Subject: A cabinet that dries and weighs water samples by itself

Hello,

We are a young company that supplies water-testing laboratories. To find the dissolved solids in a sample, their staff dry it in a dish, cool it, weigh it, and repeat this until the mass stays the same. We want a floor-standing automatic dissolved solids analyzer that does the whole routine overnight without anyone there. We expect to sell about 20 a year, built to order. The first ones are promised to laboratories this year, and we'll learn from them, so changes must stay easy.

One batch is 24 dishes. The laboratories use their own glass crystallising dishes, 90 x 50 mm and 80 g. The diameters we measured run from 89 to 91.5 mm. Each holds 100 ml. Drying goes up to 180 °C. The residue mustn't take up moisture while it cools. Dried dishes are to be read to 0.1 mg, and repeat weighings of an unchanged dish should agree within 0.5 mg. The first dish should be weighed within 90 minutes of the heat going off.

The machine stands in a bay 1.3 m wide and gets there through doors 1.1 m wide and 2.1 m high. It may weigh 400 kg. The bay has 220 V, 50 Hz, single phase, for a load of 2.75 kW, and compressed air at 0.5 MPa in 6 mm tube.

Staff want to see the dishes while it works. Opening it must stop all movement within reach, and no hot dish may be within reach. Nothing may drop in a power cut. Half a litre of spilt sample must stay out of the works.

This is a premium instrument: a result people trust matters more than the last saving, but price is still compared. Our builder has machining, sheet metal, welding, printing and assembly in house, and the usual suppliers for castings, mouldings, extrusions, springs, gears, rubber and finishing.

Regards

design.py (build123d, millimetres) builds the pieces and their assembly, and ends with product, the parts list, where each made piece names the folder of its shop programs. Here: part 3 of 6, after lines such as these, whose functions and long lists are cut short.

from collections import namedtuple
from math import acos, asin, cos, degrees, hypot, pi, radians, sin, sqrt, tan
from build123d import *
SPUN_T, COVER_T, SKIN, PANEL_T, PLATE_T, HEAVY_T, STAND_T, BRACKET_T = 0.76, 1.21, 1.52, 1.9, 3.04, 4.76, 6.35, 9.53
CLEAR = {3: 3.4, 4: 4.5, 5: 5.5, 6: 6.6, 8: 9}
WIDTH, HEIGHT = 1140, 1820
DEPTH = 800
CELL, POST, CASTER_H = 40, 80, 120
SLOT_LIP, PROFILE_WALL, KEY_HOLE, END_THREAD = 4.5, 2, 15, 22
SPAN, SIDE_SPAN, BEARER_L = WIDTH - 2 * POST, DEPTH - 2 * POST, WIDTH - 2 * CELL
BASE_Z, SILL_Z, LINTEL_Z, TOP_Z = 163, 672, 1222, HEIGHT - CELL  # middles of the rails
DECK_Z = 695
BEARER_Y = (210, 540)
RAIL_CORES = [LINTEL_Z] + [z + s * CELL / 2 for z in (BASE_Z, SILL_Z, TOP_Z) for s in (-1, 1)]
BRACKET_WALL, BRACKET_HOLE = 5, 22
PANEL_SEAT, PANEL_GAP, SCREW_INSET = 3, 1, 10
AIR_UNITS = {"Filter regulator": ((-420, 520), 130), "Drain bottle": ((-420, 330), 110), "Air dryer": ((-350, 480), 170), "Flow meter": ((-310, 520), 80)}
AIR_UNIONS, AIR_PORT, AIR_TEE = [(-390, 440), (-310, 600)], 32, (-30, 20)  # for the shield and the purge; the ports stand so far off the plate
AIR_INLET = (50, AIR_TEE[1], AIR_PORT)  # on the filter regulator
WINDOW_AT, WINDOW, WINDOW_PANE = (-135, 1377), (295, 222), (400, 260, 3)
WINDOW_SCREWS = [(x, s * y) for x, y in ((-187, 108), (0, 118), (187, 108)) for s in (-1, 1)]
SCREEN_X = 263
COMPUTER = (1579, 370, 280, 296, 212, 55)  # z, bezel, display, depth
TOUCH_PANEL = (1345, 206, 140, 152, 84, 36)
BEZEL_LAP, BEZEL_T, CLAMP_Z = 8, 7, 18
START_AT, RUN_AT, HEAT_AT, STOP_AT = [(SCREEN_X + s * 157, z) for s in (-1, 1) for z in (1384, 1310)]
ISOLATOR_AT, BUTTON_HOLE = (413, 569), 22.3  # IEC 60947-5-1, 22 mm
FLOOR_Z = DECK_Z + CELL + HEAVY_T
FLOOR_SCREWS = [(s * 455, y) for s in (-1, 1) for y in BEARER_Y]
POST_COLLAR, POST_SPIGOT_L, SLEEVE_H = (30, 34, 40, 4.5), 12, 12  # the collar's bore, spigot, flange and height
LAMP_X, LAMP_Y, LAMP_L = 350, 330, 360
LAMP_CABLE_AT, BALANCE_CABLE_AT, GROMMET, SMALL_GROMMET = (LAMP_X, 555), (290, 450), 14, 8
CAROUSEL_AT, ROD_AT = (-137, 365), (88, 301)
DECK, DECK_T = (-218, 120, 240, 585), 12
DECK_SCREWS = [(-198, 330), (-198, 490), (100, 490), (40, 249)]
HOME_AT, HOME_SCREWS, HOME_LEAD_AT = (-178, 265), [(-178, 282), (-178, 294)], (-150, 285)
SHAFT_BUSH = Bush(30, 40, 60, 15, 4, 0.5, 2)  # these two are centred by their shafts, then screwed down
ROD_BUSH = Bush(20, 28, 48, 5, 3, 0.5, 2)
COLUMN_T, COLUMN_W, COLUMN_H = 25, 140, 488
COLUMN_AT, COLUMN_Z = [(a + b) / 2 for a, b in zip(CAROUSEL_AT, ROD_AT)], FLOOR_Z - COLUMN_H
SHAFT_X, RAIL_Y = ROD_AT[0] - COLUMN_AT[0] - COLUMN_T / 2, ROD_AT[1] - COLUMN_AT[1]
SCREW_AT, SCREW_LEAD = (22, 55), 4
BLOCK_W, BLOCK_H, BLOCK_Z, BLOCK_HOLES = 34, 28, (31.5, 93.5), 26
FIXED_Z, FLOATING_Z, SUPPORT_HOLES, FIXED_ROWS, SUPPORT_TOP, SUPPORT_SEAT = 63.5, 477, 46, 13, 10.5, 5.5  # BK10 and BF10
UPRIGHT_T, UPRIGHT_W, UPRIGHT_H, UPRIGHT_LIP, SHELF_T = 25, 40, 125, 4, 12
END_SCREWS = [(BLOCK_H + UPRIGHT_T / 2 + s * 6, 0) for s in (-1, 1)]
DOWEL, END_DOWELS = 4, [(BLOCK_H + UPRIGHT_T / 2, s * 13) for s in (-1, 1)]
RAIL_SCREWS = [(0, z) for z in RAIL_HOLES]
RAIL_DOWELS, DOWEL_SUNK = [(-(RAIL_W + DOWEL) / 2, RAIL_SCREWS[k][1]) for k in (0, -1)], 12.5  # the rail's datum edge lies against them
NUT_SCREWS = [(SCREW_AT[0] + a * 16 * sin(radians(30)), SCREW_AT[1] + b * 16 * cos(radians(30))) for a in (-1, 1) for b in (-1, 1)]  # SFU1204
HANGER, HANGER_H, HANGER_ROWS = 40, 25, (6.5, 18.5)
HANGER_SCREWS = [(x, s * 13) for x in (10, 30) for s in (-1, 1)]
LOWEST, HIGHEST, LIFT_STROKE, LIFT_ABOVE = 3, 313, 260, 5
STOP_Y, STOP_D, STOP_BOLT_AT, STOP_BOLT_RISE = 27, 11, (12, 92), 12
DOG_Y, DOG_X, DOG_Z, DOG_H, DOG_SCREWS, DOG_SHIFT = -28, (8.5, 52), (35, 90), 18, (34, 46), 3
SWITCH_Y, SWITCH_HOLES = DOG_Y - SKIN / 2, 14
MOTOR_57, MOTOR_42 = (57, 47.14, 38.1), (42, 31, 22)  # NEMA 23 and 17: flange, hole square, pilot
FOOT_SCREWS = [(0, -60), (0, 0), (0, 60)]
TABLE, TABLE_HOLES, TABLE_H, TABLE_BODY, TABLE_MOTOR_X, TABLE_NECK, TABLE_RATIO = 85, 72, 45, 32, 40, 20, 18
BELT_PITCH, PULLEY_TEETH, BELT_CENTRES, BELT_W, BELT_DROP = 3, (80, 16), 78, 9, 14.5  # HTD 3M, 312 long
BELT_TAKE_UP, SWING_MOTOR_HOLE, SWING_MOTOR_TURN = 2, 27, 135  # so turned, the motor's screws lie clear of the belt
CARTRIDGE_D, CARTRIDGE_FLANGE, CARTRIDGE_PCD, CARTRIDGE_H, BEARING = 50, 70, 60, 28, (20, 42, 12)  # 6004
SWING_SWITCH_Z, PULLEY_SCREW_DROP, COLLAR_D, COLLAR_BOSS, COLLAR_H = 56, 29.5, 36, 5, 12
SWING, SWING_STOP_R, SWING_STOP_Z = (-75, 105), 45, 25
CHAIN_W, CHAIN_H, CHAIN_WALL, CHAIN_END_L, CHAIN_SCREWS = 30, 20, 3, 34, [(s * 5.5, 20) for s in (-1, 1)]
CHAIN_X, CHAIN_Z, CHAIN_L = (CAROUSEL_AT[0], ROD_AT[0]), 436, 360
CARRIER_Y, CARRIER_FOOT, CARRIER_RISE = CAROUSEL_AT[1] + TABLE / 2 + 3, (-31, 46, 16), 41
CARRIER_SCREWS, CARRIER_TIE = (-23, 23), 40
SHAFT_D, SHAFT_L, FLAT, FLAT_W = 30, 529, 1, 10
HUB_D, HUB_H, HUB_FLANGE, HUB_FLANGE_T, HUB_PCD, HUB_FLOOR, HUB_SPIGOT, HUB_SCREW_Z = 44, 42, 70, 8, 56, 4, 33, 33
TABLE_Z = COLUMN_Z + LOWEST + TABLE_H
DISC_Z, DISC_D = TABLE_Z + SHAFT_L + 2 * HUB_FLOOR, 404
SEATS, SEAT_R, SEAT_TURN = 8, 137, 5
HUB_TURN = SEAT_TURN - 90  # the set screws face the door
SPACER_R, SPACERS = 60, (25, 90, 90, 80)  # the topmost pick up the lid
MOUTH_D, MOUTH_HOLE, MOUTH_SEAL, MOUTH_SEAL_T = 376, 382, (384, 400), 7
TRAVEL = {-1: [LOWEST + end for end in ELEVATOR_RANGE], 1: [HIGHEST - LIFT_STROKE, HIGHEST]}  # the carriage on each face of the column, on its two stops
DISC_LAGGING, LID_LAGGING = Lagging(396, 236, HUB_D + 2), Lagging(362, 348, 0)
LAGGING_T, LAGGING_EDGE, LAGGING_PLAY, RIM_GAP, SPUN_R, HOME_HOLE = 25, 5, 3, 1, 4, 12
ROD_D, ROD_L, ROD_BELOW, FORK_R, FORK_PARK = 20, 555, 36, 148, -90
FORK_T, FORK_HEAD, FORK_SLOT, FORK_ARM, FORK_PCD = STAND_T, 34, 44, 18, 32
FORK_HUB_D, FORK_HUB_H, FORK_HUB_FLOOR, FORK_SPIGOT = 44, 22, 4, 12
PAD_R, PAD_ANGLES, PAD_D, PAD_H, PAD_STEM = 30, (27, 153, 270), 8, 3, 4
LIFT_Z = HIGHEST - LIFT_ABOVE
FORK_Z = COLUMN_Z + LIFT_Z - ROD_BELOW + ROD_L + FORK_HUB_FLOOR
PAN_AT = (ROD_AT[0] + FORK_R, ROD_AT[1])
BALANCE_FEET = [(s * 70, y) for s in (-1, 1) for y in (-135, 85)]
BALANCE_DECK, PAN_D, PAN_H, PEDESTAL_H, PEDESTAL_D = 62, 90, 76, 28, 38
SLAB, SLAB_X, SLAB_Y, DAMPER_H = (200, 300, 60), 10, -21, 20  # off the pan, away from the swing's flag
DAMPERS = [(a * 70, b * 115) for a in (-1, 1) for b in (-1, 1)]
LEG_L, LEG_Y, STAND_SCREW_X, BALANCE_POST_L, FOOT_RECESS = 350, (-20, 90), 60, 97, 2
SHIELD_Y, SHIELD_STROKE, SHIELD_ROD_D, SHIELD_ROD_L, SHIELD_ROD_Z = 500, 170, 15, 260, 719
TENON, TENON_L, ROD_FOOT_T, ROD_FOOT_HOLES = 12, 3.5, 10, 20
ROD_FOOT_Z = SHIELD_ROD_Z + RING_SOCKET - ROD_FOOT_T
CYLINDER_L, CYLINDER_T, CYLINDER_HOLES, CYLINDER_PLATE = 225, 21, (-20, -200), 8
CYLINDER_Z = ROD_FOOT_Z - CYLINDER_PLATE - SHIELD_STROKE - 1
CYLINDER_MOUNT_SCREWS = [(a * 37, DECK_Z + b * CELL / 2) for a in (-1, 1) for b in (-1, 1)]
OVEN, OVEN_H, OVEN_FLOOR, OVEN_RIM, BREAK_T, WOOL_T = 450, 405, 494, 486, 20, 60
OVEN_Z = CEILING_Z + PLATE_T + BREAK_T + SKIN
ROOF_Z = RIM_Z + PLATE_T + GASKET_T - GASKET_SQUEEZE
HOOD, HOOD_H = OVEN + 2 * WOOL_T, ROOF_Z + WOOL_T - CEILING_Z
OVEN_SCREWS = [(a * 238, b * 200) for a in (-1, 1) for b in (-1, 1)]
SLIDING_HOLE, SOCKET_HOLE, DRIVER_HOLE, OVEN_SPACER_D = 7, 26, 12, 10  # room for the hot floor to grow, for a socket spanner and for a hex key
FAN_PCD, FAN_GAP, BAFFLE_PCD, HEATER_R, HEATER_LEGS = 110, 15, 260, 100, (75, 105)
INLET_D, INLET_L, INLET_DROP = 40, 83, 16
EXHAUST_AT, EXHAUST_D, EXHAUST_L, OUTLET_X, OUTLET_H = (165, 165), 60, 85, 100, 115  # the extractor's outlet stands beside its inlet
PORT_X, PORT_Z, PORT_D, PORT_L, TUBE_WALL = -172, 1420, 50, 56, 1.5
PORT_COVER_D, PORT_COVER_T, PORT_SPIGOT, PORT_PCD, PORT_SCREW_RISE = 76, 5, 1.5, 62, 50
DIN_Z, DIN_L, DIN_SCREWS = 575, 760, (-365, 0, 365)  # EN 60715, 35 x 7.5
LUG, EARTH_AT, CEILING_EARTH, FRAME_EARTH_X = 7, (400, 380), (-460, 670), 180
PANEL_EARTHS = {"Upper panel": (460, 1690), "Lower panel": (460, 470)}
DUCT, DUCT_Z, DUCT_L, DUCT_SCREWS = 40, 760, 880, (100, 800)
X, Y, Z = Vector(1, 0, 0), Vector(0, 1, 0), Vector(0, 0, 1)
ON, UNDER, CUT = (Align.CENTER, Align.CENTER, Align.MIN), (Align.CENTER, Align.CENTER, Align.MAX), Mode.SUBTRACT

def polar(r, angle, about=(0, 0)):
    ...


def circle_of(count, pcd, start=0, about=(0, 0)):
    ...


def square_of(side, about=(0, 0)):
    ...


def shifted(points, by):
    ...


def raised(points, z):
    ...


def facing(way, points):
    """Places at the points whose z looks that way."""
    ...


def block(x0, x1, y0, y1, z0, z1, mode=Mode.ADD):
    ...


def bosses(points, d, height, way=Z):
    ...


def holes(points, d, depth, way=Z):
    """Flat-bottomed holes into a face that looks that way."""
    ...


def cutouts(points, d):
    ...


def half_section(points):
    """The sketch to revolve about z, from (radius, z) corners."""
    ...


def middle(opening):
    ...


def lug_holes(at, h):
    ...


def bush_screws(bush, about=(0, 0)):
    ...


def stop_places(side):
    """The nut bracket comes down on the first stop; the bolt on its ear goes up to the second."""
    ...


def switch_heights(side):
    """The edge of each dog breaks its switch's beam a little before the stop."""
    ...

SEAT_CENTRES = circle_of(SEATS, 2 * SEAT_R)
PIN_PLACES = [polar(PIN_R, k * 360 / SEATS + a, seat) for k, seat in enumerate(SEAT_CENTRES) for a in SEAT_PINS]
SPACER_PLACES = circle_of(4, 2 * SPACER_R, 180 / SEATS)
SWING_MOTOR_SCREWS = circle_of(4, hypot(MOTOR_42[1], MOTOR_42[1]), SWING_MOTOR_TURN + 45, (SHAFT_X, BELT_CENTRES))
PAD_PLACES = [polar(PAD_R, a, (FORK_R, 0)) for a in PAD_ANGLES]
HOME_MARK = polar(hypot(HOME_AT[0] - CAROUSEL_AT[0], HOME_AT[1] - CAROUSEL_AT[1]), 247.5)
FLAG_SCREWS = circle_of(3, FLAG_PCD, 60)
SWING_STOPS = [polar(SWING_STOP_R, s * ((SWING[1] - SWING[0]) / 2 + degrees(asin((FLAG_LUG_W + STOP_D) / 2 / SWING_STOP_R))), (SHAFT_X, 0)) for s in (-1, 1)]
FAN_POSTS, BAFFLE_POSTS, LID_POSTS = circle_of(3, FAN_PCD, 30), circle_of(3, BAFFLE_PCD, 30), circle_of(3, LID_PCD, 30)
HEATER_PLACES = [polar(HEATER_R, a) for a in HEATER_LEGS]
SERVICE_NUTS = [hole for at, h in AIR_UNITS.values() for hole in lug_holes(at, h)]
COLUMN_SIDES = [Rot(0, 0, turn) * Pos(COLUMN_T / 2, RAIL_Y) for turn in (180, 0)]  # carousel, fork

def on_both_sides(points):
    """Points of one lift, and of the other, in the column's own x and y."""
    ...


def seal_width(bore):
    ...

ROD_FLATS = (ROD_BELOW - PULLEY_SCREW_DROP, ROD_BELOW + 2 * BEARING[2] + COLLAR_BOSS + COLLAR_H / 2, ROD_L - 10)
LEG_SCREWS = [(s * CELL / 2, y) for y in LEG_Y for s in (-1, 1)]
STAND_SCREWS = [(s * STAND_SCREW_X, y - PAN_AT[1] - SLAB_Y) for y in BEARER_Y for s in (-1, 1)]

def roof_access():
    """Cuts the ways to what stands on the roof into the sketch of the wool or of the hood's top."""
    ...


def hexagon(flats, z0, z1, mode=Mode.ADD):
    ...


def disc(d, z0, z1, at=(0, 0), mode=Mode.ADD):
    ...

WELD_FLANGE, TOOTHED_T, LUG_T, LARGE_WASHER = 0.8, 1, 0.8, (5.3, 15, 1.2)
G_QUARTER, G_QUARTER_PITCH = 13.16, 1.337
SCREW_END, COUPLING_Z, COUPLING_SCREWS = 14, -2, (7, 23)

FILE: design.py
def make_coupling():
    with BuildPart() as coupling:
        disc(25, 0, 30)
        disc(8, 0, 30, mode=CUT)
        holes([(12.5, 0, z) for z in COUPLING_SCREWS], 4, 10, X)
    return coupling.part


def make_stop():
    with BuildPart() as stop:
        disc(STOP_D, 0, 24)
        disc(6, -7, 0)
        hexagon(5, 20, 24, CUT)
    return stop.part


def make_slot_switch():
    """z = 0 on the column, x along the dog's way. The beam crosses the slot at x = 0."""
    with BuildPart() as switch:
        block(-12, 12, -6.8, 6.8, 0, 3)
        block(-3.2, 3.2, -6.8, 6.8, 3, 15.5)
        block(-3.2, 3.2, -2.5, 2.5, 6.5, 15.5, CUT)
        holes([(s * SWITCH_HOLES / 2, 0, 3) for s in (-1, 1)], CLEAR[3], 3)
    return switch.part


def make_flat_switch():
    """z = 0 on the face that carries it, x along it."""
    with BuildPart() as switch:
        block(-16, 16, -6, 6, 0, 8)
        holes([(s * SWITCH_HOLES / 2, 0, 8) for s in (-1, 1)], CLEAR[3], 8)
        holes([(s * SWITCH_HOLES / 2, 0, 8) for s in (-1, 1)], 6, 3)
    return switch.part


def make_table_housing():
    """z = 0 on the shelf; the motor hangs under its neck."""
    motor, side = (TABLE_MOTOR_X, 0), MOTOR_57[0]
    with BuildPart() as housing:
        block(-TABLE / 2, TABLE / 2, -TABLE / 2, TABLE / 2, 0, TABLE_BODY)
        with BuildSketch(Plane.XY.offset(-TABLE_NECK)):
            with Locations(motor):
                RectangleRounded(side, side, 6)
        extrude(amount=TABLE_NECK + 22)
        disc(72, 5.9, 16.1, mode=CUT)
        disc(60.06, 16, TABLE_BODY, mode=CUT)
        disc(32, 0, 6, mode=CUT)
        disc(MOTOR_57[2], -TABLE_NECK, 2 - TABLE_NECK, motor, CUT)
        disc(16.06, -14.05, 4.1, motor, CUT)
        disc(9, -TABLE_NECK, 18, motor, CUT)
        holes(raised(square_of(TABLE_HOLES), TABLE_BODY), CLEAR[5], TABLE_BODY)
        holes(raised(square_of(MOTOR_57[1], motor), -TABLE_NECK), 4, 9, -Z)
    return housing.part


def make_table_output():
    with BuildPart() as output:
        disc(71.2, 6, 16)
        disc(60, 16, TABLE_BODY + 1)
        disc(HUB_FLANGE, TABLE_BODY + 1, TABLE_H)
        disc(HUB_SPIGOT, 6, TABLE_H, mode=CUT)
        holes(raised(circle_of(4, HUB_PCD, 45), TABLE_H), 5, 10)
    return output.part


def make_table_pinion():
    with BuildPart() as pinion:
        disc(16, -14, 4)
        disc(7.2, 4, 17)
        disc(8, -14, 2, mode=CUT)
        block(3.5, 5, -3, 3, -14, 2)  # takes the flat of the motor's shaft
    return pinion.part


PULLEY_R = [teeth * BELT_PITCH / radians(360) - 0.38 for teeth in PULLEY_TEETH]


def make_pulley(large):
    """The belt lies from z = 0 down; the large pulley's hub is below it, the small one's above."""
    with BuildPart() as pulley:
        disc(2 * PULLEY_R[not large], -BELT_W - 1, 1)
        if large:
            disc(36, -20, -BELT_W - 1)
            holes([(18, 0, BELT_DROP - PULLEY_SCREW_DROP)], 5, 10, X)
        else:
            disc(19, 0.5, 10)
            disc(19, -BELT_W - 1.5, -BELT_W - 0.5)
            holes([(9.5, 0, 5)], 3, 8, X)
        disc(ROD_D if large else 5, -20, 10, mode=CUT)
    return pulley.part


def belt_loop(grow):
    big, small = (r + grow for r in PULLEY_R)
    lean = degrees(asin((big - small) / BELT_CENTRES))
    motor = (0, BELT_CENTRES)
    with BuildSketch() as loop:
        Circle(big)
        with Locations(motor):
            Circle(small)
        Polygon(polar(big, lean), polar(small, lean, motor), polar(small, 180 - lean, motor), polar(big, 180 - lean), align=None)
    return loop.sketch


def make_belt():  # belt and pulleys without their teeth
    with BuildPart() as belt:
        extrude(belt_loop(1.3), amount=-BELT_W)
        extrude(belt_loop(0.02), amount=-BELT_W, mode=CUT)
    return belt.part


def make_cylinder():
    """A twin-rod cylinder; z = 0 on its head."""
    with BuildPart() as cylinder:
        block(-27, 27, -CYLINDER_T / 2, CYLINDER_T / 2, -CYLINDER_L, 0)
        for s in (-1, 1):
            disc(16, -30 - 12 - SHIELD_STROKE, -30, (s * 12, 0), CUT)
            disc(8.06, -30, 0, (s * 12, 0), CUT)
        holes([(0, -CYLINDER_T / 2, z) for z in CYLINDER_HOLES], CLEAR[4], CYLINDER_T, -Y)
        bosses([(27, 0, z) for z in (-25, 10 - CYLINDER_L)], 11, 18, X)  # throttle valves
        for z in (-48, -190):
            block(-32, -27, -3, 3, z - 11, z + 11)  # reed switches
    return cylinder.part


def make_piston():
    top = SHIELD_STROKE + 1
    with BuildPart() as piston:
        block(-27, 27, -10, 10, top, top + CYLINDER_PLATE)
        for s in (-1, 1):
            disc(8, -30, top, (s * 12, 0))
            disc(15.92, -42, -30, (s * 12, 0))
        holes([(s * ROD_FOOT_HOLES, 0, top + CYLINDER_PLATE) for s in (-1, 1)], 4, CYLINDER_PLATE)
    return piston.part


def make_cup(d, height, wall):
    """A crystallising dish, or the shield's bell upside down."""
    with BuildPart() as cup:
        disc(d, 0, height)
        fillet(cup.edges().group_by(Axis.Z)[0], 3.5)
        disc(d - 2 * wall, wall, height, mode=CUT)
    return cup.part


def make_damper():
    with BuildPart() as damper:
        disc(30, 0, DAMPER_H)
        disc(8, DAMPER_H, DAMPER_H + 14)
        disc(8, 0, 11, mode=CUT)
    return damper.part


SLAB_POSTS = shifted(BALANCE_FEET, (-SLAB_X, -SLAB_Y))


def make_slab():
    with BuildPart() as slab:
        Box(*SLAB, align=ON)
        holes(raised(DAMPERS, 0), 8, 18, -Z)
        holes(raised(SLAB_POSTS, SLAB[2]), 8, 14)
    return slab.part


KEYPAD = Plane(origin=(0, -158, 24), x_dir=(1, 0, 0), z_dir=(0, -33, 70))


def make_balance():
    """z = 0 under its feet, the pan's middle on the z axis."""
    with BuildPart() as balance:
        with BuildSketch(Plane.YZ) as side:
            Polygon((-162, 6), (116, 6), (112, 57), (-88, 57), (-158, 24), align=None)
            fillet(side.vertices(), 4)
        extrude(amount=110, both=True)
        with BuildSketch(Plane.XZ) as front:
            Polygon((-108, 5), (108, 5), (108, 24), (100, 57.5), (-100, 57.5), (-108, 24), align=None)
            fillet(front.vertices().group_by(Axis.Y)[1] + front.vertices().group_by(Axis.Y)[2], 5)
        extrude(amount=200, both=True, mode=Mode.INTERSECT)
        with BuildSketch(Plane.XY.offset(57)):
            with Locations((0, 10)):
                RectangleRounded(186, 182, 8)
        extrude(amount=BALANCE_DECK - 57)
        with BuildSketch(KEYPAD):
            with Locations((4, 50)):
                Rectangle(104, 26)
        extrude(amount=-2, mode=CUT)
        with BuildSketch(KEYPAD):
            with Locations(*[(x, 18) for x in (-40, -17, 6, 29, 52)], (-72, 16), (-72, 39), (-72, 62), (80, 45)):
                SlotOverall(16, 10)
        extrude(amount=0.8)
        bosses(raised(BALANCE_FEET, 0), 17, 6)
        holes([(0, 0, BALANCE_DECK)], 12, 10)
    return balance.part


def make_balance_display():
    with BuildPart() as display:
        with BuildSketch(KEYPAD.offset(-2)):
            with Locations((4, 50)):
                Rectangle(104, 26)
        extrude(amount=1.5)
    return display.part


def make_pan():
    with BuildPart() as pan:
        disc(PAN_D, PAN_H - 6, PAN_H)
        disc(12, BALANCE_DECK - 10, PAN_H - 6)
    return pan.part


def make_home_sensor():
    """On the bracket's leg at y = 0; it looks up."""
    with BuildPart() as sensor:
        block(-6, 22, -11, 0, 28, 49)
        holes([(0, 0, z) for z in (33, 44)], 3, 8, Y)
    return sensor.part


def make_sensor_lamp():
    with BuildPart() as lamp:
        bosses([(-2.5, -11, 44)], 6, 2, -Y)
        fillet(lamp.edges().group_by(Axis.Y)[0], 1.5)
    return lamp.part


def lug_strip(w, h):
    Box(min(w, 30), h + 4 * LUG, 2, align=ON)
    holes(raised(lug_holes((0, 0), h), 2), CLEAR[4], 2)


def make_lugged(w, h, depth):
    """A unit that is screwed down by two lugs; z = 0 on its back."""
    with BuildPart() as unit:  # each make has its own holes, ports and terminals
        Box(w, h, depth, align=ON)
        lug_strip(w, h)
        with Locations((0, h / 2 - 7, depth), (0, 7 - h / 2, depth)):
            Box(w - 6, 14, depth / 5, align=UNDER, mode=CUT)  # terminals
    return unit.part


def make_filter_regulator(h):
    """z = 0 on the service plate, y up. The air comes in at +x through the shut-off, and leaves by a tee."""
    tee, level = AIR_TEE
    with BuildPart() as unit:
        lug_strip(30, h)
        block(-20, 20, 0, 2 * level, 2, AIR_PORT + 20)
        bosses([(0, 0, AIR_PORT)], 36, h / 2 - 8, -Y)  # bowl
        bosses([(0, 0, AIR_PORT)], 8, h / 2, -Y)  # drain
        bosses([(0, 0, AIR_PORT)], 28, h / 2, Y)  # knob
        disc(36, AIR_PORT, AIR_PORT + 32, (0, level))  # gauge
        block(20, 50, 3, 2 * level - 3, AIR_PORT - 17, AIR_PORT + 17)  # shut-off
        bosses([(35, level, AIR_PORT)], 24, 35, Y)
        bosses([(tee, level, AIR_PORT)], 11, 65, X)
        bosses([(tee, 2, AIR_PORT)], 12, 2 * level - 4, Y)
        holes([AIR_INLET], G_QUARTER, 12, X)
    return unit.part


def make_inlet_fitting():
    """Takes the laboratory's 6 mm tube; z = 0 on the regulator's inlet."""
    with BuildPart() as fitting:
        disc(G_QUARTER, -10, 0)
        hexagon(17, 0, 6)
        disc(12, 6, 18)
        disc(4, -10, 2, mode=CUT)
        disc(6, 2, 18, mode=CUT)
    return fitting.part


def make_canister(h, d, neck):
    """The dryer or the drain bottle, upright in two clips; z = 0 on the service plate."""
    with BuildPart() as unit:
        lug_strip(30, h)
        bosses([(0, -h / 2, AIR_PORT)], neck, h, Y)
        bosses([(0, 10 - h / 2, AIR_PORT)], d, h - 20, Y)
        for y in (-h / 4, h / 4):
            block(-12, 12, y - 6, y + 6, 2, AIR_PORT)
            bosses([(0, y - 6, AIR_PORT)], d + 3, 12, Y)
    return unit.part


def make_flow_meter(h):
    """z = 0 on the service plate."""
    with BuildPart() as meter:
        lug_strip(24, h)
        Box(24, h, AIR_PORT + 10, align=ON)
        disc(16, AIR_PORT, AIR_PORT + 26, (0, 12 - h / 2))  # the needle valve's knob
    return meter.part


def make_din_rail():
    with BuildPart() as rail:
        with BuildSketch(Plane.YZ):
            half = [(13.5, 0), (13.5, 6.5), (17.5, 6.5), (17.5, 7.5), (12.5, 7.5), (12.5, 1)]
            Polygon(*half, *[(-y, z) for y, z in half[::-1]], align=None)
        extrude(amount=DIN_L / 2, both=True)
        holes([(x, 0, 1) for x in DIN_SCREWS], CLEAR[4], 1)
    return rail.part


def make_din_unit(w, h, depth):
    """Clips over the rail's edges; z = 0 on the plate."""
    with BuildPart() as unit:
        block(-w / 2, w / 2, -h / 2, h / 2, 4, depth)
        block(-w, w, -17.5, 17.5, 6.5, 7.5, CUT)
        block(-w, w, -16.8, 16.8, 0, 6.5, CUT)
        with Locations((0, h / 2, depth), (0, -h / 2, depth)):
            Box(w, h / 2.5, depth / 2, mode=CUT)  # terminals
    return unit.part


def make_earth_lug():
    with BuildPart() as lug:
        disc(10, 0, LUG_T)
        block(-2.4, 2.4, 0, 10, 0, LUG_T)
        block(-2.4, 2.4, 8, 16, 0, 4.8)
        disc(5.3, 0, LUG_T, mode=CUT)
    return lug.part


def make_duct():
    """Its back lies on x = 0."""
    with BuildPart() as duct:
        block(0, DUCT, -DUCT / 2 + 1, DUCT / 2 - 1, 0, DUCT_L)
        block(2, DUCT - 2, -DUCT / 2 + 3, DUCT / 2 - 3, 0, DUCT_L, CUT)
        block(2, DUCT, -7, 7, 0, DUCT_L, CUT)
        holes([(0, 0, z) for z in DUCT_SCREWS], CLEAR[5], 2, -X)
    return duct.part


def make_lamp():
    with BuildPart() as lamp:
        Box(26, LAMP_L, 16, align=ON)
        fillet(lamp.edges().filter_by(Axis.Y).group_by(Axis.Z)[-1], 8)
        Box(26, LAMP_L + 4 * LUG, 2, align=ON)
        holes(raised(lug_holes((0, 0), LAMP_L), 2), CLEAR[5], 2)
    return lamp.part


def make_heat_break():
    """The board under the oven that keeps its heat from the ceiling."""
    with BuildPart() as board:
        with BuildSketch():
            RectangleRounded(OVEN_FLOOR, OVEN_FLOOR, 5)
            Circle(MOUTH_HOLE / 2, mode=CUT)
            cutouts(OVEN_SCREWS, OVEN_SPACER_D + 0.5)
        extrude(amount=BREAK_T)
    return board.part


def make_lagging(size):
    """The pad under the disc or the lid; z = 0 on its top."""
    foot, slope = size.bottom / 2 - LAGGING_PLAY, (size.rim - size.bottom) / 2 / (LAGGING_T - RIM_GAP)
    edge = foot + slope * (LAGGING_T - LAGGING_EDGE)
    with BuildPart() as pad:
        revolve(half_section([(size.centre / 2, -LAGGING_T), (foot, -LAGGING_T), (edge, -LAGGING_EDGE), (edge, 0), (size.centre / 2, 0)]), Axis.Z)
        holes(raised([*SPACER_PLACES, HOME_MARK] if size is DISC_LAGGING else LID_POSTS, 0), DRIVER_HOLE, LAGGING_T)
        if size is DISC_LAGGING:
            holes([(0, 0, 0)], HUB_FLANGE + 2, HUB_FLANGE_T + 1)
    return pad.part


def make_wool_board(port=False):
    """One of four that stand round the oven, each lapping the next; as the front one stands, z = 0 on the oven's floor."""
    inner, outer, low = OVEN / 2 + SKIN, HOOD / 2, -BREAK_T - SKIN
    with BuildPart() as board:
        block(-outer, inner, -outer, -inner, low, ROOF_Z + PLATE_T - OVEN_Z)
        fillet(board.edges().filter_by(Axis.Z).sort_by_distance((-outer, -outer, 0))[0], 4)
        with Locations((0, 0, low)):
            Box(OVEN_FLOOR + 2, OVEN_FLOOR + 2, 6 - low, align=ON, mode=CUT)
        with Locations((0, 0, OVEN_H - 6)):
            Box(OVEN_RIM + 2, OVEN_RIM + 2, WOOL_T, align=ON, mode=CUT)
        if port:
            x, z = PORT_X - CAROUSEL_AT[0], PORT_Z - OVEN_Z
            holes([(x, -outer, z)], PORT_D + 1, WOOL_T, -Y)
            holes([(x, -outer, z + PORT_SCREW_RISE)], DRIVER_HOLE, 12, -Y)
    return board.part

def make_wool_slab():
    with BuildPart() as slab:
        with BuildSketch():
            RectangleRounded(HOOD, HOOD, 4)
            roof_access()
            cutouts([*FAN_POSTS, *BAFFLE_POSTS], 22)
        extrude(amount=WOOL_T)
    return slab.part


def make_heater():
    """z = 0 under the roof."""
    with BuildPart() as heater:
        with BuildSketch(Plane.XZ.rotated((0, 0, HEATER_LEGS[1]))):
            with Locations(*[(HEATER_R, z) for z in (-18, -32, -46)]):
                Circle(4)  # a coil of three turns, drawn as rings
        revolve(axis=Axis.Z, revolution_arc=360 + HEATER_LEGS[0] - HEATER_LEGS[1])
        bosses(raised(HEATER_PLACES, -52), 12, 52)
        bosses(raised(HEATER_PLACES, -3), 15, 3)
        bosses(raised(HEATER_PLACES, 0), 10, 11)
        bosses(raised(HEATER_PLACES, 11), 8, 72)
    return heater.part


def make_probe(length):
    """z = 0 on the roof."""
    with BuildPart() as probe:
        hexagon(10, 0, 8)
        disc(6, -8, 80)
        disc(4, -length, -8)
    return probe.part


FLUE_BORE = EXHAUST_D - 2 * TUBE_WALL


def tube_socket():
    """Goes over a tube that ends at z = 0, with a clamp band round it."""
    disc(EXHAUST_D + 4, -20, 2)
    disc(EXHAUST_D + 7, -16, -6)
    disc(EXHAUST_D, -20, 0, mode=CUT)


def make_flap_valve():
    """z = 0 on the tube's end. Shut, exhaust and intake flap keep the oven from drawing air like a chimney."""
    with BuildPart() as valve:
        tube_socket()
        disc(EXHAUST_D + 4, 0, 29)
        disc(FLUE_BORE, 0, 8, mode=CUT)
        disc(FLUE_BORE, 8.5, 29, mode=CUT)  # the flap, drawn shut and without its hinge
    return valve.part


def make_extractor():
    """Draws room air through the shut oven to cool the rack before it comes down; z = 0 on the exhaust tube's end."""
    outlet, scroll, height = (OUTLET_X, 0), 136, 60
    with BuildPart() as fan:  # its wheel isn't drawn
        tube_socket()
        for wall, mode in ((0, Mode.ADD), (TUBE_WALL, CUT)):
            disc(scroll - 2 * wall, wall, height - wall, mode=mode)
            block(0, OUTLET_X, wall + 5 - EXHAUST_D / 2, EXHAUST_D / 2 - 5 - wall, wall, height - wall, mode)
            disc(EXHAUST_D - 2 * wall, wall, OUTLET_H, outlet, mode)
        disc(FLUE_BORE, 0, TUBE_WALL, mode=CUT)
        disc(30, height, height + 58)
        block(-30, 30, -30, 30, height + 16, height + 46)
        block(-22, 22, 30, 44, height + 10, height + 52)  # coil
    return fan.part


IMPELLER_Z = -FAN_GAP - SKIN - WOOL_T - PLATE_T - INLET_DROP - 4


def make_fan_motor():
    """z = 0 on its standoffs, between which the fresh air reaches the inlet tube."""
    with BuildPart() as motor:
        disc(FAN_PCD + 20, 0, 2)
        disc(30, 2, 62)
        block(-30, 30, -30, 30, 18, 48)
        block(-22, 22, 30, 44, 12, 54)  # coil
        disc(6.05, 0, 58, mode=CUT)
        disc(26.6, 17.9, 48.1, mode=CUT)
        holes(raised(FAN_POSTS, 2), CLEAR[6], 2)
    return motor.part


def make_fan_rotor():
    with BuildPart() as rotor:
        disc(26, 18, 48)
        disc(6, IMPELLER_Z - 8, 57)
        disc(9, IMPELLER_Z + 2, IMPELLER_Z + 6)
    return rotor.part


def make_impeller():
    with BuildPart() as impeller:
        disc(150, 1, 2)
        disc(20, 0, 2)
        with Locations((0, 0, 1)), PolarLocations(55, 8):
            Box(38, 1, 24, align=UNDER)
        disc(6, 0, 2, mode=CUT)
        holes(raised(circle_of(8, 28.5), 2), 8, 1)  # through these it draws from the inlet tube
    return impeller.part


# ---------------------------------------------------------------- where each copy goes, and in which order

PLACES, BODIES, JOINS, STEPS = {}, {}, [], [[]]


def place(piece, places, body="frame"):
    """Notes the places of further copies of a piece, and gives their names."""
    known = PLACES.setdefault(piece, [])
    names = [f"{piece}-{len(known) + k + 1}" for k in range(len(places))]
    known += places
    BODIES.setdefault(body, []).extend(names)
    return names


def put(names, way, travel=60, **more):
    STEPS[-1].append({"put": names, "from": list(way), "travel": travel, **more})
    return names


def fit(piece, places, way=Z, travel=60, body="frame"):
    return put(place(piece, places, body), way, travel)


def wind(piece, location, body="frame"):
    names = place(piece, [location], body)
    STEPS[-1].append({"put": names, "in_place": "wound"})
    return names


def screw_in(kind, d, length, points, way, body="frame", frame=Location(), travel=None):
    """Screws whose heads look that way; points and way are in frame."""
    places = [frame * p for p in facing(way, points)]
    return fit(f"{kind} screw M{d}x{length}", places, places[0].z_axis.direction, travel or length + 2, body)


def begin():
    """Starts a group that is built aside."""
    STEPS.append([])


def by_way_of(*moves):
    """The last step's way in has several straight moves; they are listed from its place outward."""
    STEPS[-1][-1] = {"put": STEPS[-1][-1]["put"], "path": [list(move) for move in moves]}


def end(name, way, travel):
    steps = STEPS.pop()
    STEPS[-1].append({"group": name, "steps": steps})
    put(["@" + name], way, travel)


def join(names, to, how):
    JOINS.extend([name, to, how] for name in names)


def axes(origin, x, z):
    return Location(Plane(origin=origin, x_dir=x, z_dir=z))


def twist_in(piece, points, out, along):
    """Hammer heads that go into a slot and lock by a quarter turn."""
    return [put(place(piece, [axes(p, along, out)]), out, 12, turn={"at": list(p), "axis": list(out), "angle": 90})[0] for p in points]


def bolt_down(kind, d, length, points, out, grip, travel=None):
    screw_in(kind, d, length, [Vector(p) + out * grip for p in points], out, travel=travel)


def clinch(d, points, way, sheet, frame=Location()):
    """Nuts that are pressed into the sheet's face which looks that way."""
    places = [frame * p for p in facing(way, points)]
    join(fit(f"Clinch nut M{d}", places, places[0].z_axis.direction, 10), sheet, "press")


def press_studs(points, way, sheet):
    """Studs that are pressed through the sheet from the points, and point that way."""
    join(fit("Clinch stud", facing(way, points), -way, 14), sheet, "press")


def earth_point(at, stud=True):
    way, top = at.z_axis.direction, TOOTHED_T + LUG_T
    fit("Toothed washer", [at], way, 15)
    fit("Earth lug", [at * Pos(0, 0, TOOTHED_T)], way, 15)
    if stud:
        fit("Nut M5", [at * Pos(0, 0, top)], way, 15)
    else:
        screw_in("Button", 5, 12, [(0, 0, top)], Z, frame=at)


def bond_and_screw(length, points, out):
    """Screws down a painted sheet; a toothed washer under the first screw bites through the paint and earths it."""
    fit("Toothed washer", facing(out, points[:1]), out, 10)
    screw_in("Button", 5, length, [points[0] + out * TOOTHED_T, *points[1:]], out)


def build_frame():
    """Two sides, joined by the rails and bearers. Gives the profiles round each panel's opening."""
    outer, posts, side_rails = WIDTH / 2 - CELL / 2, {}, {}

    def build_side(s):
        levels = ((BASE_Z, 1), (DECK_Z, -1), (TOP_Z, -1))  # and on which face of the rail its brackets lie
        begin()
        for end_y, inward in ((POST, 1), (DEPTH - POST, -1)):
            front = inward > 0
            begin()
            posts[s, front], = fit("Left post" if (s < 0) == front else "Right post", [Pos(s * (WIDTH - POST) / 2, end_y - inward * POST / 2, CASTER_H) * Rot(0, 0, 180 * (not front))])
            for z, up in levels:
                fit("Slot nut M8", [axes((s * outer, end_y, z + up * (CELL + BRACKET_HOLE)), Z, inward * Y)], Z, HEIGHT - z)
            end(f"post {s} {inward}", -inward * Y, 60)
            if front:
                for z, up in levels:
                    begin()
                    side_rails[s, z], = fit("Side rail" if z == TOP_Z else "Bearer rail", [axes((s * outer, POST, z), -s * X, Y)])
                    for y, way in ((POST + BRACKET_HOLE, -Y), (DEPTH - POST - BRACKET_HOLE, Y)):
                        fit("Slot nut M8", [axes((s * outer, y, z + up * CELL), Y, up * Z)], way, 40)
                    end(f"side rail {s} {z}", Y, 60)
        for end_y, inward in ((POST, 1), (DEPTH - POST, -1)):
            for z, up in levels:
                corner = axes((s * outer, end_y, z + up * CELL), inward * Y, up * Z)
                fit("Corner bracket", [corner], inward * Y + up * Z, 60)
                screw_in("Button", 8, 16, [(BRACKET_HOLE, 0, BRACKET_WALL)], Z, frame=corner, travel=60)
                screw_in("Button", 8, 16, [(BRACKET_WALL, 0, BRACKET_HOLE)], X, frame=corner, travel=60)
        end(f"side {s}", s * X, 100)

    def screw_rails(s):
        screw_in("Button", 8, 25, [(s * (SPAN / 2 + SLOT_LIP), y, z) for y in (CELL / 2, DEPTH - CELL / 2) for z in RAIL_CORES], s * X, travel=110)
        screw_in("Button", 8, 25, [(s * (BEARER_L / 2 + SLOT_LIP), y, z + k * CELL / 2) for y in BEARER_Y for z in (BASE_Z, DECK_Z) for k in (-1, 1)], s * X, travel=70)

    build_side(-1)
    rails = {}
    for front, y, way in ((True, CELL / 2, Y), (False, DEPTH - CELL / 2, -Y)):
        for z in (BASE_Z, SILL_Z, LINTEL_Z, TOP_Z):
            rails[front, z], = fit("Lintel" if z == LINTEL_Z else "Rail", [axes((-SPAN / 2, y, z), way, X)], X)
    fit("Bearer", [axes((-BEARER_L / 2, y, z), Y, X) for y in BEARER_Y for z in (BASE_Z, DECK_Z)], X)
    screw_rails(-1)
    build_side(1)
    screw_rails(1)

    def across(front, low, high):
        return rails[front, low], rails[front, high], posts[-1 if front else 1, front], posts[1 if front else -1, front]

    def along(s, low, high):
        return side_rails[s, low], side_rails[s, high], posts[s, s > 0], posts[s, s < 0]
    return across, along


def panel_plane(opening, out, x):
    reach = DEPTH / 2 if abs(out.Y) else WIDTH / 2
    return Plane(origin=Vector(x, DEPTH / 2, middle(opening)) + out * (reach - PANEL_SEAT), x_dir=Z.cross(out), z_dir=out)


def fit_panel(piece, opening, out, screws, profiles, dress=None, x=0):
    """profiles: the lower, upper, left and right one, as seen from outside."""
    plane = panel_plane(opening, out, x)
    for u, v in screws:
        upright = abs(u) == opening[0] / 2 - SCREW_INSET
        inward = (-plane.x_dir * u if upright else -plane.y_dir * v).normalized()
        foot = plane.from_local_coords((u, v, PANEL_SEAT - CELL / 2)) - inward * SCREW_INSET
        join(twist_in("Panel block", [foot], inward, inward.cross(out)), profiles[2 + (u > 0) if upright else v > 0], "clamp")
    heads = [plane.from_local_coords((u, v, SKIN if dress else COVER_T)) for u, v in screws]
    if dress:
        begin()
        panel, = fit(piece, [Location(plane)], out)
        if piece in PANEL_EARTHS:
            stud = axes((PANEL_EARTHS[piece][0], plane.origin.Y, PANEL_EARTHS[piece][1]), out.cross(Z), -out)
            join(fit("Weld stud", [stud], -out, 15), panel, "weld")
            earth_point(stud * Pos(0, 0, WELD_FLANGE))
        dress(plane.offset(SKIN).origin.Y, out)
        end(piece.lower(), out, 150)
    else:
        fit(piece, [Location(plane)], out)
    if piece in PANEL_EARTHS:
        screw_in("Button", 5, 10, heads, out)
    else:
        bond_and_screw(10, heads, out)


def through_wall(piece, nut, point, out, t=SKIN):
    """A part that goes through a sheet and is held by a nut behind it."""
    fit(piece, [axes(point, Z.cross(out), out)], out)
    fit(nut, [axes(Vector(point) - out * t, Z.cross(out), -out)], -out)


def dress_upper(y, out):
    def at(x, z, behind=0):
        return axes((x, y + behind, z), X, out)
    window = at(*WINDOW_AT)
    fit("Window", [window * Pos(0, 0, -SKIN - WINDOW_PANE[2])], -out)
    screw_in("Button", 3, 10, raised(WINDOW_SCREWS, 0), Z, frame=window)
    washers = [window * Pos(*p, -SKIN - WINDOW_PANE[2]) * Rot(180, 0, 0) for p in WINDOW_SCREWS]
    fit("Washer M3", washers, -out, 10)
    fit("Nut M3", [washer * Pos(0, 0, 0.5) for washer in washers], -out, 10)
    for name, (z, w, h, *_) in (("Computer", COMPUTER), ("Touch panel", TOUCH_PANEL)):
        screen = at(SCREEN_X, z)
        case, glass = put(place(name, [screen]) + place(name + " display", [screen]), out, 80)
        join([glass], case, "glue")
        for side in (screen, screen * Rot(0, 0, 180)):
            clamps = [side * Pos(w / 2 - BEZEL_LAP, s * h / 4, -CLAMP_Z) for s in (-1, 1)]
            fit("Screen clamp", clamps, side.x_axis.direction, 8)
            for clamp in clamps:
                screw_in("Cap", 4, 25, [(6, 0, CLAMP_Z - SKIN - 25)], -Z, frame=clamp)
    for name, (x, z) in (("Start button", START_AT), ("Run lamp", RUN_AT), ("Heat lamp", HEAT_AT), ("Stop button", STOP_AT)):
        through_wall(name, "Ring nut", (x, y, z), out)


def dress_lower(y, out):
    front = axes((ISOLATOR_AT[0], y, ISOLATOR_AT[1]), X, out)
    put(place("Isolator plate", [front]) + place("Isolator knob", [front], "isolator"), out)
    fit("Ring nut", [front * Pos(0, 0, -SKIN) * Rot(180, 0, 0)], -out)
    fit("Isolator block", [front * Pos(0, 0, -12)], -out)


def dress_service(y, out):
    clinch(4, [(x, y - SKIN, z) for x, z in SERVICE_NUTS], -out, "Service plate-1")
    for x, z in AIR_UNIONS:
        through_wall("Air union", "Lock nut M12", (x, y, z), out)
    for name, ((x, z), h) in AIR_UNITS.items():
        unit = axes((x, y, z), Z.cross(out), out)
        fit(name, [unit], out)
        screw_in("Button", 4, 8, raised(lug_holes((0, 0), h), 2), Z, frame=unit)
    fit("Inlet fitting", [PLACES["Filter regulator"][0] * axes(AIR_INLET, Y, X)], -X)


def build_stand():
    at = Pos(PAN_AT[0] + SLAB_X, PAN_AT[1] + SLAB_Y, BASE_Z + CELL)
    feet = [(at * Pos(*p)).position for p in STAND_SCREWS]
    twist_in("Slot nut M6", feet, Z, X)
    top = STAND_T + LEG_L
    begin()
    fit("Stand base", [at])
    fit("Stand leg", [at * Pos(0, y, STAND_T) * Rot(0, 0, 90) for y in LEG_Y])
    screw_in("Button", 8, 25, raised(LEG_SCREWS, 0), -Z, frame=at)
    fit("Stand top", [at * Pos(0, 0, top)])
    screw_in("Button", 8, 25, raised(LEG_SCREWS, top + STAND_T), Z, frame=at)
    begin()
    slab = at * Pos(0, 0, top + STAND_T + DAMPER_H)
    fit("Slab", [slab])
    fit("Damper", [slab * Pos(*p, -DAMPER_H) for p in DAMPERS], -Z)
    end("slab", Z, 60)
    screw_in("Cap", 8, 16, raised(DAMPERS, top), -Z, frame=at)
    end("stand", X, 500)
    by_way_of(6 * Z, 500 * X)
    bolt_down("Cap", 6, 16, feet, Z, STAND_T)
    return slab * Pos(0, 0, SLAB[2])


def build_shield_drive():
    back = BEARER_Y[1] - CELL / 2
    nuts = [(PAN_AT[0] + x, back, z) for x, z in CYLINDER_MOUNT_SCREWS]
    twist_in("Slot nut M6", nuts, -Y, X)
    cylinder = Pos(PAN_AT[0], back - BRACKET_T - CYLINDER_T / 2, CYLINDER_Z)
    foot = Pos(PAN_AT[0], SHIELD_Y, ROD_FOOT_Z)
    begin()
    fit("Cylinder mount", [axes((PAN_AT[0], back, 0), X, -Y)])
    put(place("Shield cylinder", [cylinder]) + place("Shield piston", [cylinder], "shield"), -Y)
    screw_in("Cap", 4, 30, [(0, -CYLINDER_T / 2, z) for z in CYLINDER_HOLES], -Y, frame=cylinder)
    begin()
    fit("Rod foot", [foot], body="shield")
    fit("Shield rod", [Pos(PAN_AT[0], SHIELD_Y, SHIELD_ROD_Z)], body="shield")
    screw_in("Flat", 6, 16, [(0, 0, 0)], -Z, "shield", foot)
    end("shield rod", Z, 40)
    screw_in("Cap", 4, 16, [(s * ROD_FOOT_HOLES, 0, ROD_FOOT_T) for s in (-1, 1)], Z, "shield", foot)
    end("shield drive", Z, 900)
    bolt_down("Cap", 6, 20, nuts, -Y, BRACKET_T)


def fit_motor(name, at, rotor_body, body="frame", turn=0):
    """The rotor's flat faces +x of at; the plug turns with the stator."""
    return place(f"{name} motor", [at * Rot(0, 0, turn)], body) + place(f"{name} rotor", [at], rotor_body)


def build_lift(face, height, carriage, spindle, shelf):
    """Rail, carriage, ball screw and motor on one face of the column, -1 or 1."""
    side = Pos(*COLUMN_AT, COLUMN_Z) * COLUMN_SIDES[face > 0]
    out, moved = side.x_axis.direction, side * Pos(0, 0, height)
    join(fit("Dowel 4x16", [side * axes((-DOWEL_SUNK, y, z), Z, X) for y, z in RAIL_DOWELS], out, 20), "Column-1", "press")
    put(place("Guide rail", [side]), out)
    screw_in("Cap", 4, 16, [(9.7, y, z) for y, z in RAIL_SCREWS], X, frame=side, travel=30)
    for z in BLOCK_Z:
        fit("Guide block", [moved * Pos(0, 0, z)], Z, COLUMN_H - height, carriage)
    for z in switch_heights(face):
        switch = side * axes((0, SWITCH_Y, z), Z, X)
        fit("Limit switch", [switch], out)
        screw_in("Button", 3, 8, [(s * SWITCH_HOLES / 2, 0, 3) for s in (-1, 1)], Z, frame=switch)
    fit("Stop", [side * axes((0, y, z), Z, X) for y, z in stop_places(face)], out)
    begin()
    upright, = fit("Upright", [moved], body=carriage)
    for z, way in ((-SHELF_T + 4, -Z), (UPRIGHT_H - 8, Z)):
        join(fit("Dowel 4x16", [moved * Pos(*p, z) for p in END_DOWELS], way, 20, carriage), upright, "press")
    fit(shelf, [moved * Pos(0, 0, -SHELF_T)], -Z, body=carriage)
    screw_in("Cap", 6, 25, raised(END_SCREWS, -SHELF_T), -Z, carriage, moved)
    for z in DOG_Z:
        dog = moved * axes((0, DOG_Y, z), X, -Y)
        fit("Switch dog", [dog], dog.z_axis.direction, 10, carriage)
        fit("Washer M3", [dog * Pos(x, 0, SKIN) for x in DOG_SCREWS], dog.z_axis.direction, 10, carriage)
        screw_in("Button", 3, 8, [(x, 0, SKIN + 0.5) for x in DOG_SCREWS], Z, carriage, dog)
    begin()
    axis, bracket = side * Pos(*SCREW_AT), moved * Pos(0, 0, UPRIGHT_H)
    ball_screw, = place("Ball screw", [axis], spindle)
    put([ball_screw] + place("Ball nut", [bracket * Pos(*SCREW_AT, SHELF_T)], carriage), Z)
    fit("Nut bracket", [bracket], -Z, height + UPRIGHT_H + 20, carriage)
    screw_in("Button", 4, 20, raised(NUT_SCREWS, SHELF_T + 10), Z, carriage, bracket)
    begin()
    screw_in("Hex", 6, 20, [(*STOP_BOLT_AT, SHELF_T + STOP_BOLT_RISE + HIGHEST - TRAVEL[face][1] - 4)], Z, carriage, bracket)
    fit("Thin nut M6", [bracket * Pos(*STOP_BOLT_AT, SHELF_T)], -Z, 20, carriage)
    end(f"{carriage} stop bolt", Z, 20)
    for name, z, way in (("Fixed", FIXED_Z, -Z), ("Floating", FLOATING_Z, Z)):
        ring = place(f"{name} bearing", [axis * Pos(0, 0, z)], spindle)
        put(place(f"{name} support", [axis * Pos(0, 0, z)]) + ring, way, 80)
    join(ring, ball_screw, "press")  # the floating bearing also has a circlip
    fit("Bearing nut", [axis * Pos(0, 0, FIXED_Z - 25.5)], -Z, 40, spindle)
    end(f"{carriage} screw", Z, 500)
    screw_in("Cap", 6, 25, raised(END_SCREWS, SHELF_T), Z, carriage, bracket)
    end(carriage, out, 150)
    screw_in("Cap", 4, 25, [(BLOCK_H + UPRIGHT_T - 5, y, z) for mid in BLOCK_Z for y, z in square_of(BLOCK_HOLES, (0, mid))], X, carriage, moved)
    rows = (FIXED_Z - FIXED_ROWS / 2, FIXED_Z + FIXED_ROWS / 2, FLOATING_Z)
    screw_in("Cap", 6, 35, [(SUPPORT_SEAT, s * SUPPORT_HOLES / 2, z) for z in rows for s in (-1, 1)], X, frame=axis)
    motor = axis * Pos(0, 0, -BRACKET_T)
    fit("Coupling", [axis * Pos(0, 0, COUPLING_Z)], -Z, 50, spindle)
    put(fit_motor("Lift", motor, spindle, turn=180 * (out.X < 0)), -Z)
    screw_in("Cap", 4, 12, raised(square_of(MOTOR_57[1]), -5), -Z, frame=motor)
    screw_in("Set", 4, 8, [(11.5, 0, COUPLING_Z + z) for z in COUPLING_SCREWS], X, spindle, axis)
    hanger = side * Pos(0, 0, COLUMN_H - HANGER_H)
    fit("Hanger", [hanger], Z)
    screw_in("Cap", 6, 55, [(HANGER, 0, z) for z in HANGER_ROWS], X, frame=hanger)


def fit_chain_end(at, body="frame"):
    fit("Chain end", [at], at.z_axis.direction, 30, body)
    screw_in("Flat", 4, 10, raised(CHAIN_SCREWS, CHAIN_WALL), Z, body, at)


def fit_carrier(x, shelf, body):
    at = axes((x, CARRIER_Y, shelf.position.Z), -X, Y)
    fit("Chain carrier", [at], Y, 30, body)
    screw_in("Cap", 4, 16, [(u, SHELF_T / 2, BRACKET_T) for u in CARRIER_SCREWS], Z, body, at)
    fit_chain_end(at * Pos(0, CARRIER_RISE, BRACKET_T), body)


def fit_table(shelf):
    table = shelf * Pos(SHAFT_X, 0, SHELF_T)
    motor = table * Pos(TABLE_MOTOR_X, 0, -TABLE_NECK)
    turned = Pos(*CAROUSEL_AT, TABLE_Z - TABLE_H) * Rot(0, 0, HUB_TURN)
    begin()
    pinion = place("Table pinion", [table * Pos(TABLE_MOTOR_X, 0)], "table rotor")
    put(place("Table housing", [table], "elevator") + place("Table output", [turned], "carousel") + pinion, Z)
    put(fit_motor("Carousel", motor, "table rotor", "elevator", 180), -Z)
    screw_in("Cap", 4, 12, raised(square_of(MOTOR_57[1]), -5), -Z, "elevator", motor)
    hub = turned * Pos(0, 0, TABLE_H)
    fit("Shaft hub", [hub], body="carousel")
    screw_in("Cap", 5, 16, raised(circle_of(4, HUB_PCD, 45), HUB_FLANGE_T), Z, "carousel", hub)
    end("rotary table", table.x_axis.direction, 150)
    screw_in("Cap", 5, 40, raised(square_of(TABLE_HOLES), TABLE_BODY), Z, "elevator", table)


def fit_swing(shelf):
    seat = shelf * Pos(SHAFT_X, 0, SHELF_T)
    begin()
    cartridge, = fit("Cartridge", [seat], body="lift")
    for k in (1, 0):
        at = [seat * Pos(0, 0, k * BEARING[2])]
        outer = place("Bearing outer ring", at, "lift")
        put(outer + place("Bearing inner ring", at, "fork"), -Z, 40)
        join(outer, cartridge, "press")
    end("cartridge", Z, 30)
    screw_in("Cap", 5, 16, raised(circle_of(4, CARTRIDGE_PCD, 45), 8), Z, "lift", seat)
    motor, pulley = seat * Pos(0, BELT_CENTRES) * Rot(180, 0, 0), seat * Pos(0, BELT_CENTRES, -BELT_DROP)
    begin()
    put(fit_motor("Swing", motor, "swing rotor", "lift", SWING_MOTOR_TURN), Z)
    fit("Motor pulley", [pulley], -Z, body="swing rotor")
    screw_in("Set", 3, 6, [(8, 0, 5)], X, "swing rotor", pulley)
    end("swing motor", Z, 40)
    fit("Washer M3", [shelf * Pos(*p, -0.5) for p in SWING_MOTOR_SCREWS], -Z, 10, "lift")
    screw_in("Cap", 3, 16, raised(SWING_MOTOR_SCREWS, -0.5), -Z, "lift", shelf)
    fit(f"Standoff {SWING_STOP_Z}", [shelf * Pos(*p, SHELF_T) for p in SWING_STOPS], body="lift")
    fit("Stop", [shelf * Pos(*p, SHELF_T + SWING_STOP_Z) for p in SWING_STOPS], body="lift")
    switch = shelf * axes((BLOCK_H + UPRIGHT_T, 0, SHELF_T + SWING_SWITCH_Z), Z, X)
    fit("Swing switch", [switch], Z, 100, "lift")
    screw_in("Cap", 3, 10, [(s * SWITCH_HOLES / 2, 0, 5) for s in (-1, 1)], Z, "lift", switch)
    return seat


def fit_bush(name, bush, at, length):
    """Comes down over its shaft, which centres it."""
    for piece, z in (("bush", 0), ("seal", bush.height - seal_width(bush.bore)), ("seal cap", bush.height)):
        fit(f"{name} {piece}", [at * Pos(0, 0, z)], Z, 350)
    screw_in("Cap", bush.screw, length, raised(bush_screws(bush), bush.height + SKIN), Z, frame=at)


def build_mechanism():
    """Floor, plate, column and both drives, built at the bench and let down onto the bearers."""
    nuts = raised(FLOOR_SCREWS, FLOOR_Z - HEAVY_T)
    twist_in("Slot nut M6", nuts, Z, X)
    begin()
    column = Pos(*COLUMN_AT, COLUMN_Z)
    fit("Column", [column])
    fit("Motor plate", [column * Pos(0, 0, -BRACKET_T)], -Z)
    screw_in("Cap", 6, 20, raised(FOOT_SCREWS, -BRACKET_T), -Z, frame=column)
    table_shelf, swing_shelf = (column * side * Pos(0, 0, z - SHELF_T) for side, z in zip(COLUMN_SIDES, (LOWEST, LIFT_Z)))
    build_lift(-1, LOWEST, "elevator", "elevator screw", "Table shelf")
    fit_table(table_shelf)
    fit_carrier(CHAIN_X[0], table_shelf, "elevator")
    build_lift(1, LIFT_Z, "lift", "lift screw", "Swing shelf")
    seat = fit_swing(swing_shelf)
    fit_carrier(CHAIN_X[1], swing_shelf, "lift")
    begin()
    fit("Floor", [Pos(0, 0, FLOOR_Z - HEAVY_T)])
    fit("Mechanism plate", [Pos(0, 0, FLOOR_Z)])
    screw_in("Cap", 5, 10, raised(DECK_SCREWS, FLOOR_Z - HEAVY_T), -Z)
    deck = FLOOR_Z + DECK_T
    for p in shifted(BALANCE_FEET, PAN_AT):
        collar, = fit("Post collar", [Pos(*p, FLOOR_Z)], Z, 15)
        join([collar], "Floor-1", "glue")  # with silicone
        join(fit("Post boot", [Pos(*p, FLOOR_Z - POST_SPIGOT_L)], -Z, 15), collar, "glue")  # with silicone
    home = Pos(*HOME_AT, deck)
    fit("Sensor bracket", [home])
    screw_in("Button", 4, 8, raised(HOME_SCREWS, deck + SKIN), Z)
    sensor, lamp = put(place("Home sensor", [home]) + place("Home sensor lamp", [home]), -Y)
    join([lamp], sensor, "glue")
    screw_in("Button", 3, 8, [(0, SKIN, z) for z in (33, 44)], Y, frame=home)
    join(fit("Floor grommet", [Pos(*BALANCE_CABLE_AT, FLOOR_Z)]), "Floor-1", "snap")
    join(fit("Plate grommet", [Pos(*HOME_LEAD_AT, deck)]), "Mechanism plate-1", "snap")
    end("floor", Z, 60)
    screw_in("Cap", 6, 16, raised(shifted(on_both_sides(HANGER_SCREWS), COLUMN_AT), deck - 6.5), Z)

    turned = Pos(*CAROUSEL_AT, TABLE_Z) * Rot(0, 0, HUB_TURN)
    fit("Carousel shaft", [turned * Pos(0, 0, HUB_FLOOR)], Z, SHAFT_L, "carousel")
    screw_in("Set", 6, 8, [(SHAFT_D / 2 - FLAT + 8, 0, HUB_SCREW_Z)], X, "carousel", turned)
    parked = seat * Rot(0, 0, FORK_PARK)
    collar = parked * Pos(0, 0, 2 * BEARING[2])
    begin()
    fit("Collar", [collar], body="fork")
    flag = collar * Pos(0, 0, COLLAR_BOSS + COLLAR_H)
    fit("Swing flag", [flag], body="fork")
    screw_in("Cap", 3, 12, raised(FLAG_SCREWS, STAND_T), Z, "fork", flag)
    end("collar", Z, 30)
    fit("Fork rod", [parked * Pos(0, 0, -ROD_BELOW)], Z, 300, "fork")
    screw_in("Set", 6, 8, [(ROD_D / 2 - FLAT + 8, 0, COLLAR_BOSS + COLLAR_H / 2)], X, "fork", collar)
    fit("Sleeve", [parked * Pos(0, 0, 1 - BELT_DROP)], -Z, body="fork")
    fit("Rod pulley", [parked * Pos(0, 0, -BELT_DROP)], -Z, body="fork")
    screw_in("Set", 5, 8, [(ROD_D / 2 - FLAT + 8, 0, -PULLEY_SCREW_DROP)], X, "fork", parked)
    wind("Belt", seat * Pos(0, 0, -BELT_DROP), "lift")
    fit_bush("Shaft", SHAFT_BUSH, Pos(*CAROUSEL_AT, deck), 25)
    fit_bush("Rod", ROD_BUSH, Pos(*ROD_AT, deck), 12)
    end("mechanism", Z, 1750)
    bolt_down("Button", 6, 16, nuts, Z, HEAVY_T)


def build_rack():
    """To be washed, the tiers are unscrewed one by one and come out through the door."""
    at = Pos(*CAROUSEL_AT, DISC_Z) * Rot(0, 0, SEAT_TURN)
    hub = Pos(*CAROUSEL_AT, DISC_Z) * Rot(0, 0, HUB_TURN) * Rot(180, 0, 0)
    begin()
    fit("Disc", [at], body="carousel")
    fit("Shaft hub", [hub], -Z, body="carousel")
    screw_in("Button", 5, 10, raised(circle_of(4, HUB_PCD), PLATE_T), Z, "carousel", at)
    z = PLATE_T
    for level, length in enumerate(SPACERS):
        fit(f"Standoff {length}", [at * Pos(*p, z) for p in SPACER_PLACES], body="carousel")
        z += length
        if level == 0:
            fit(f"Standoff {LAGGING_T}", [at * Pos(*p, -LAGGING_T) for p in SPACER_PLACES], -Z, 15, "carousel")
            fit("Disc pad", [at], -Z, body="carousel")
            fit("Disc skin", [at], -Z, body="carousel")
            fit("Lock nut M6", [at * Pos(*p, -LAGGING_T - SPUN_T) * Rot(180, 0, 0) for p in SPACER_PLACES], -Z, 15, "carousel")
        if level == len(SPACERS) - 1:
            break
        begin()
        tier, = fit("Tier", [at * Pos(0, 0, z)], body="carousel")
        join(fit("Seat pin", [at * Pos(*p, z + PLATE_T) for p in PIN_PLACES], Z, 10, "carousel"), tier, "press")
        end(f"tier {level + 1}", Z, 30)
        z += PLATE_T
        full = SEAT_CENTRES[:-1] if level == len(SPACERS) - 2 else SEAT_CENTRES  # one dish is on the fork
        join(fit("Dish", [at * Pos(*p, z) for p in full], body="carousel"), tier, "rests")
    end("rack", Z, 1100)
    screw_in("Set", 6, 8, [(SHAFT_D / 2 - FLAT + 8, 0, HUB_SCREW_Z)], X, "carousel", hub)


def build_fork():
    at = Pos(*ROD_AT, FORK_Z) * Rot(0, 0, FORK_PARK)
    begin()
    fit("Fork hub", [at], body="fork")
    fork, = fit("Fork", [at], body="fork")
    screw_in("Button", 4, 16, raised(circle_of(3, FORK_PCD, 60), FORK_T), Z, "fork", at)
    pads = fit("Pad", [at * Pos(*p, FORK_T) for p in PAD_PLACES], Z, 12, "fork")
    join(pads, fork, "snap")
    end("fork", Z, 60)
    screw_in("Set", 6, 12, [(ROD_D / 2 - FLAT + 12, 0, ROD_FLATS[-1] - ROD_L - FORK_HUB_FLOOR)], X, "fork", at)
    dish, = fit("Dish", [at * Pos(FORK_R, 0, FORK_T + PAD_H)], body="fork")
    JOINS.extend([dish, pad, "rests"] for pad in pads)
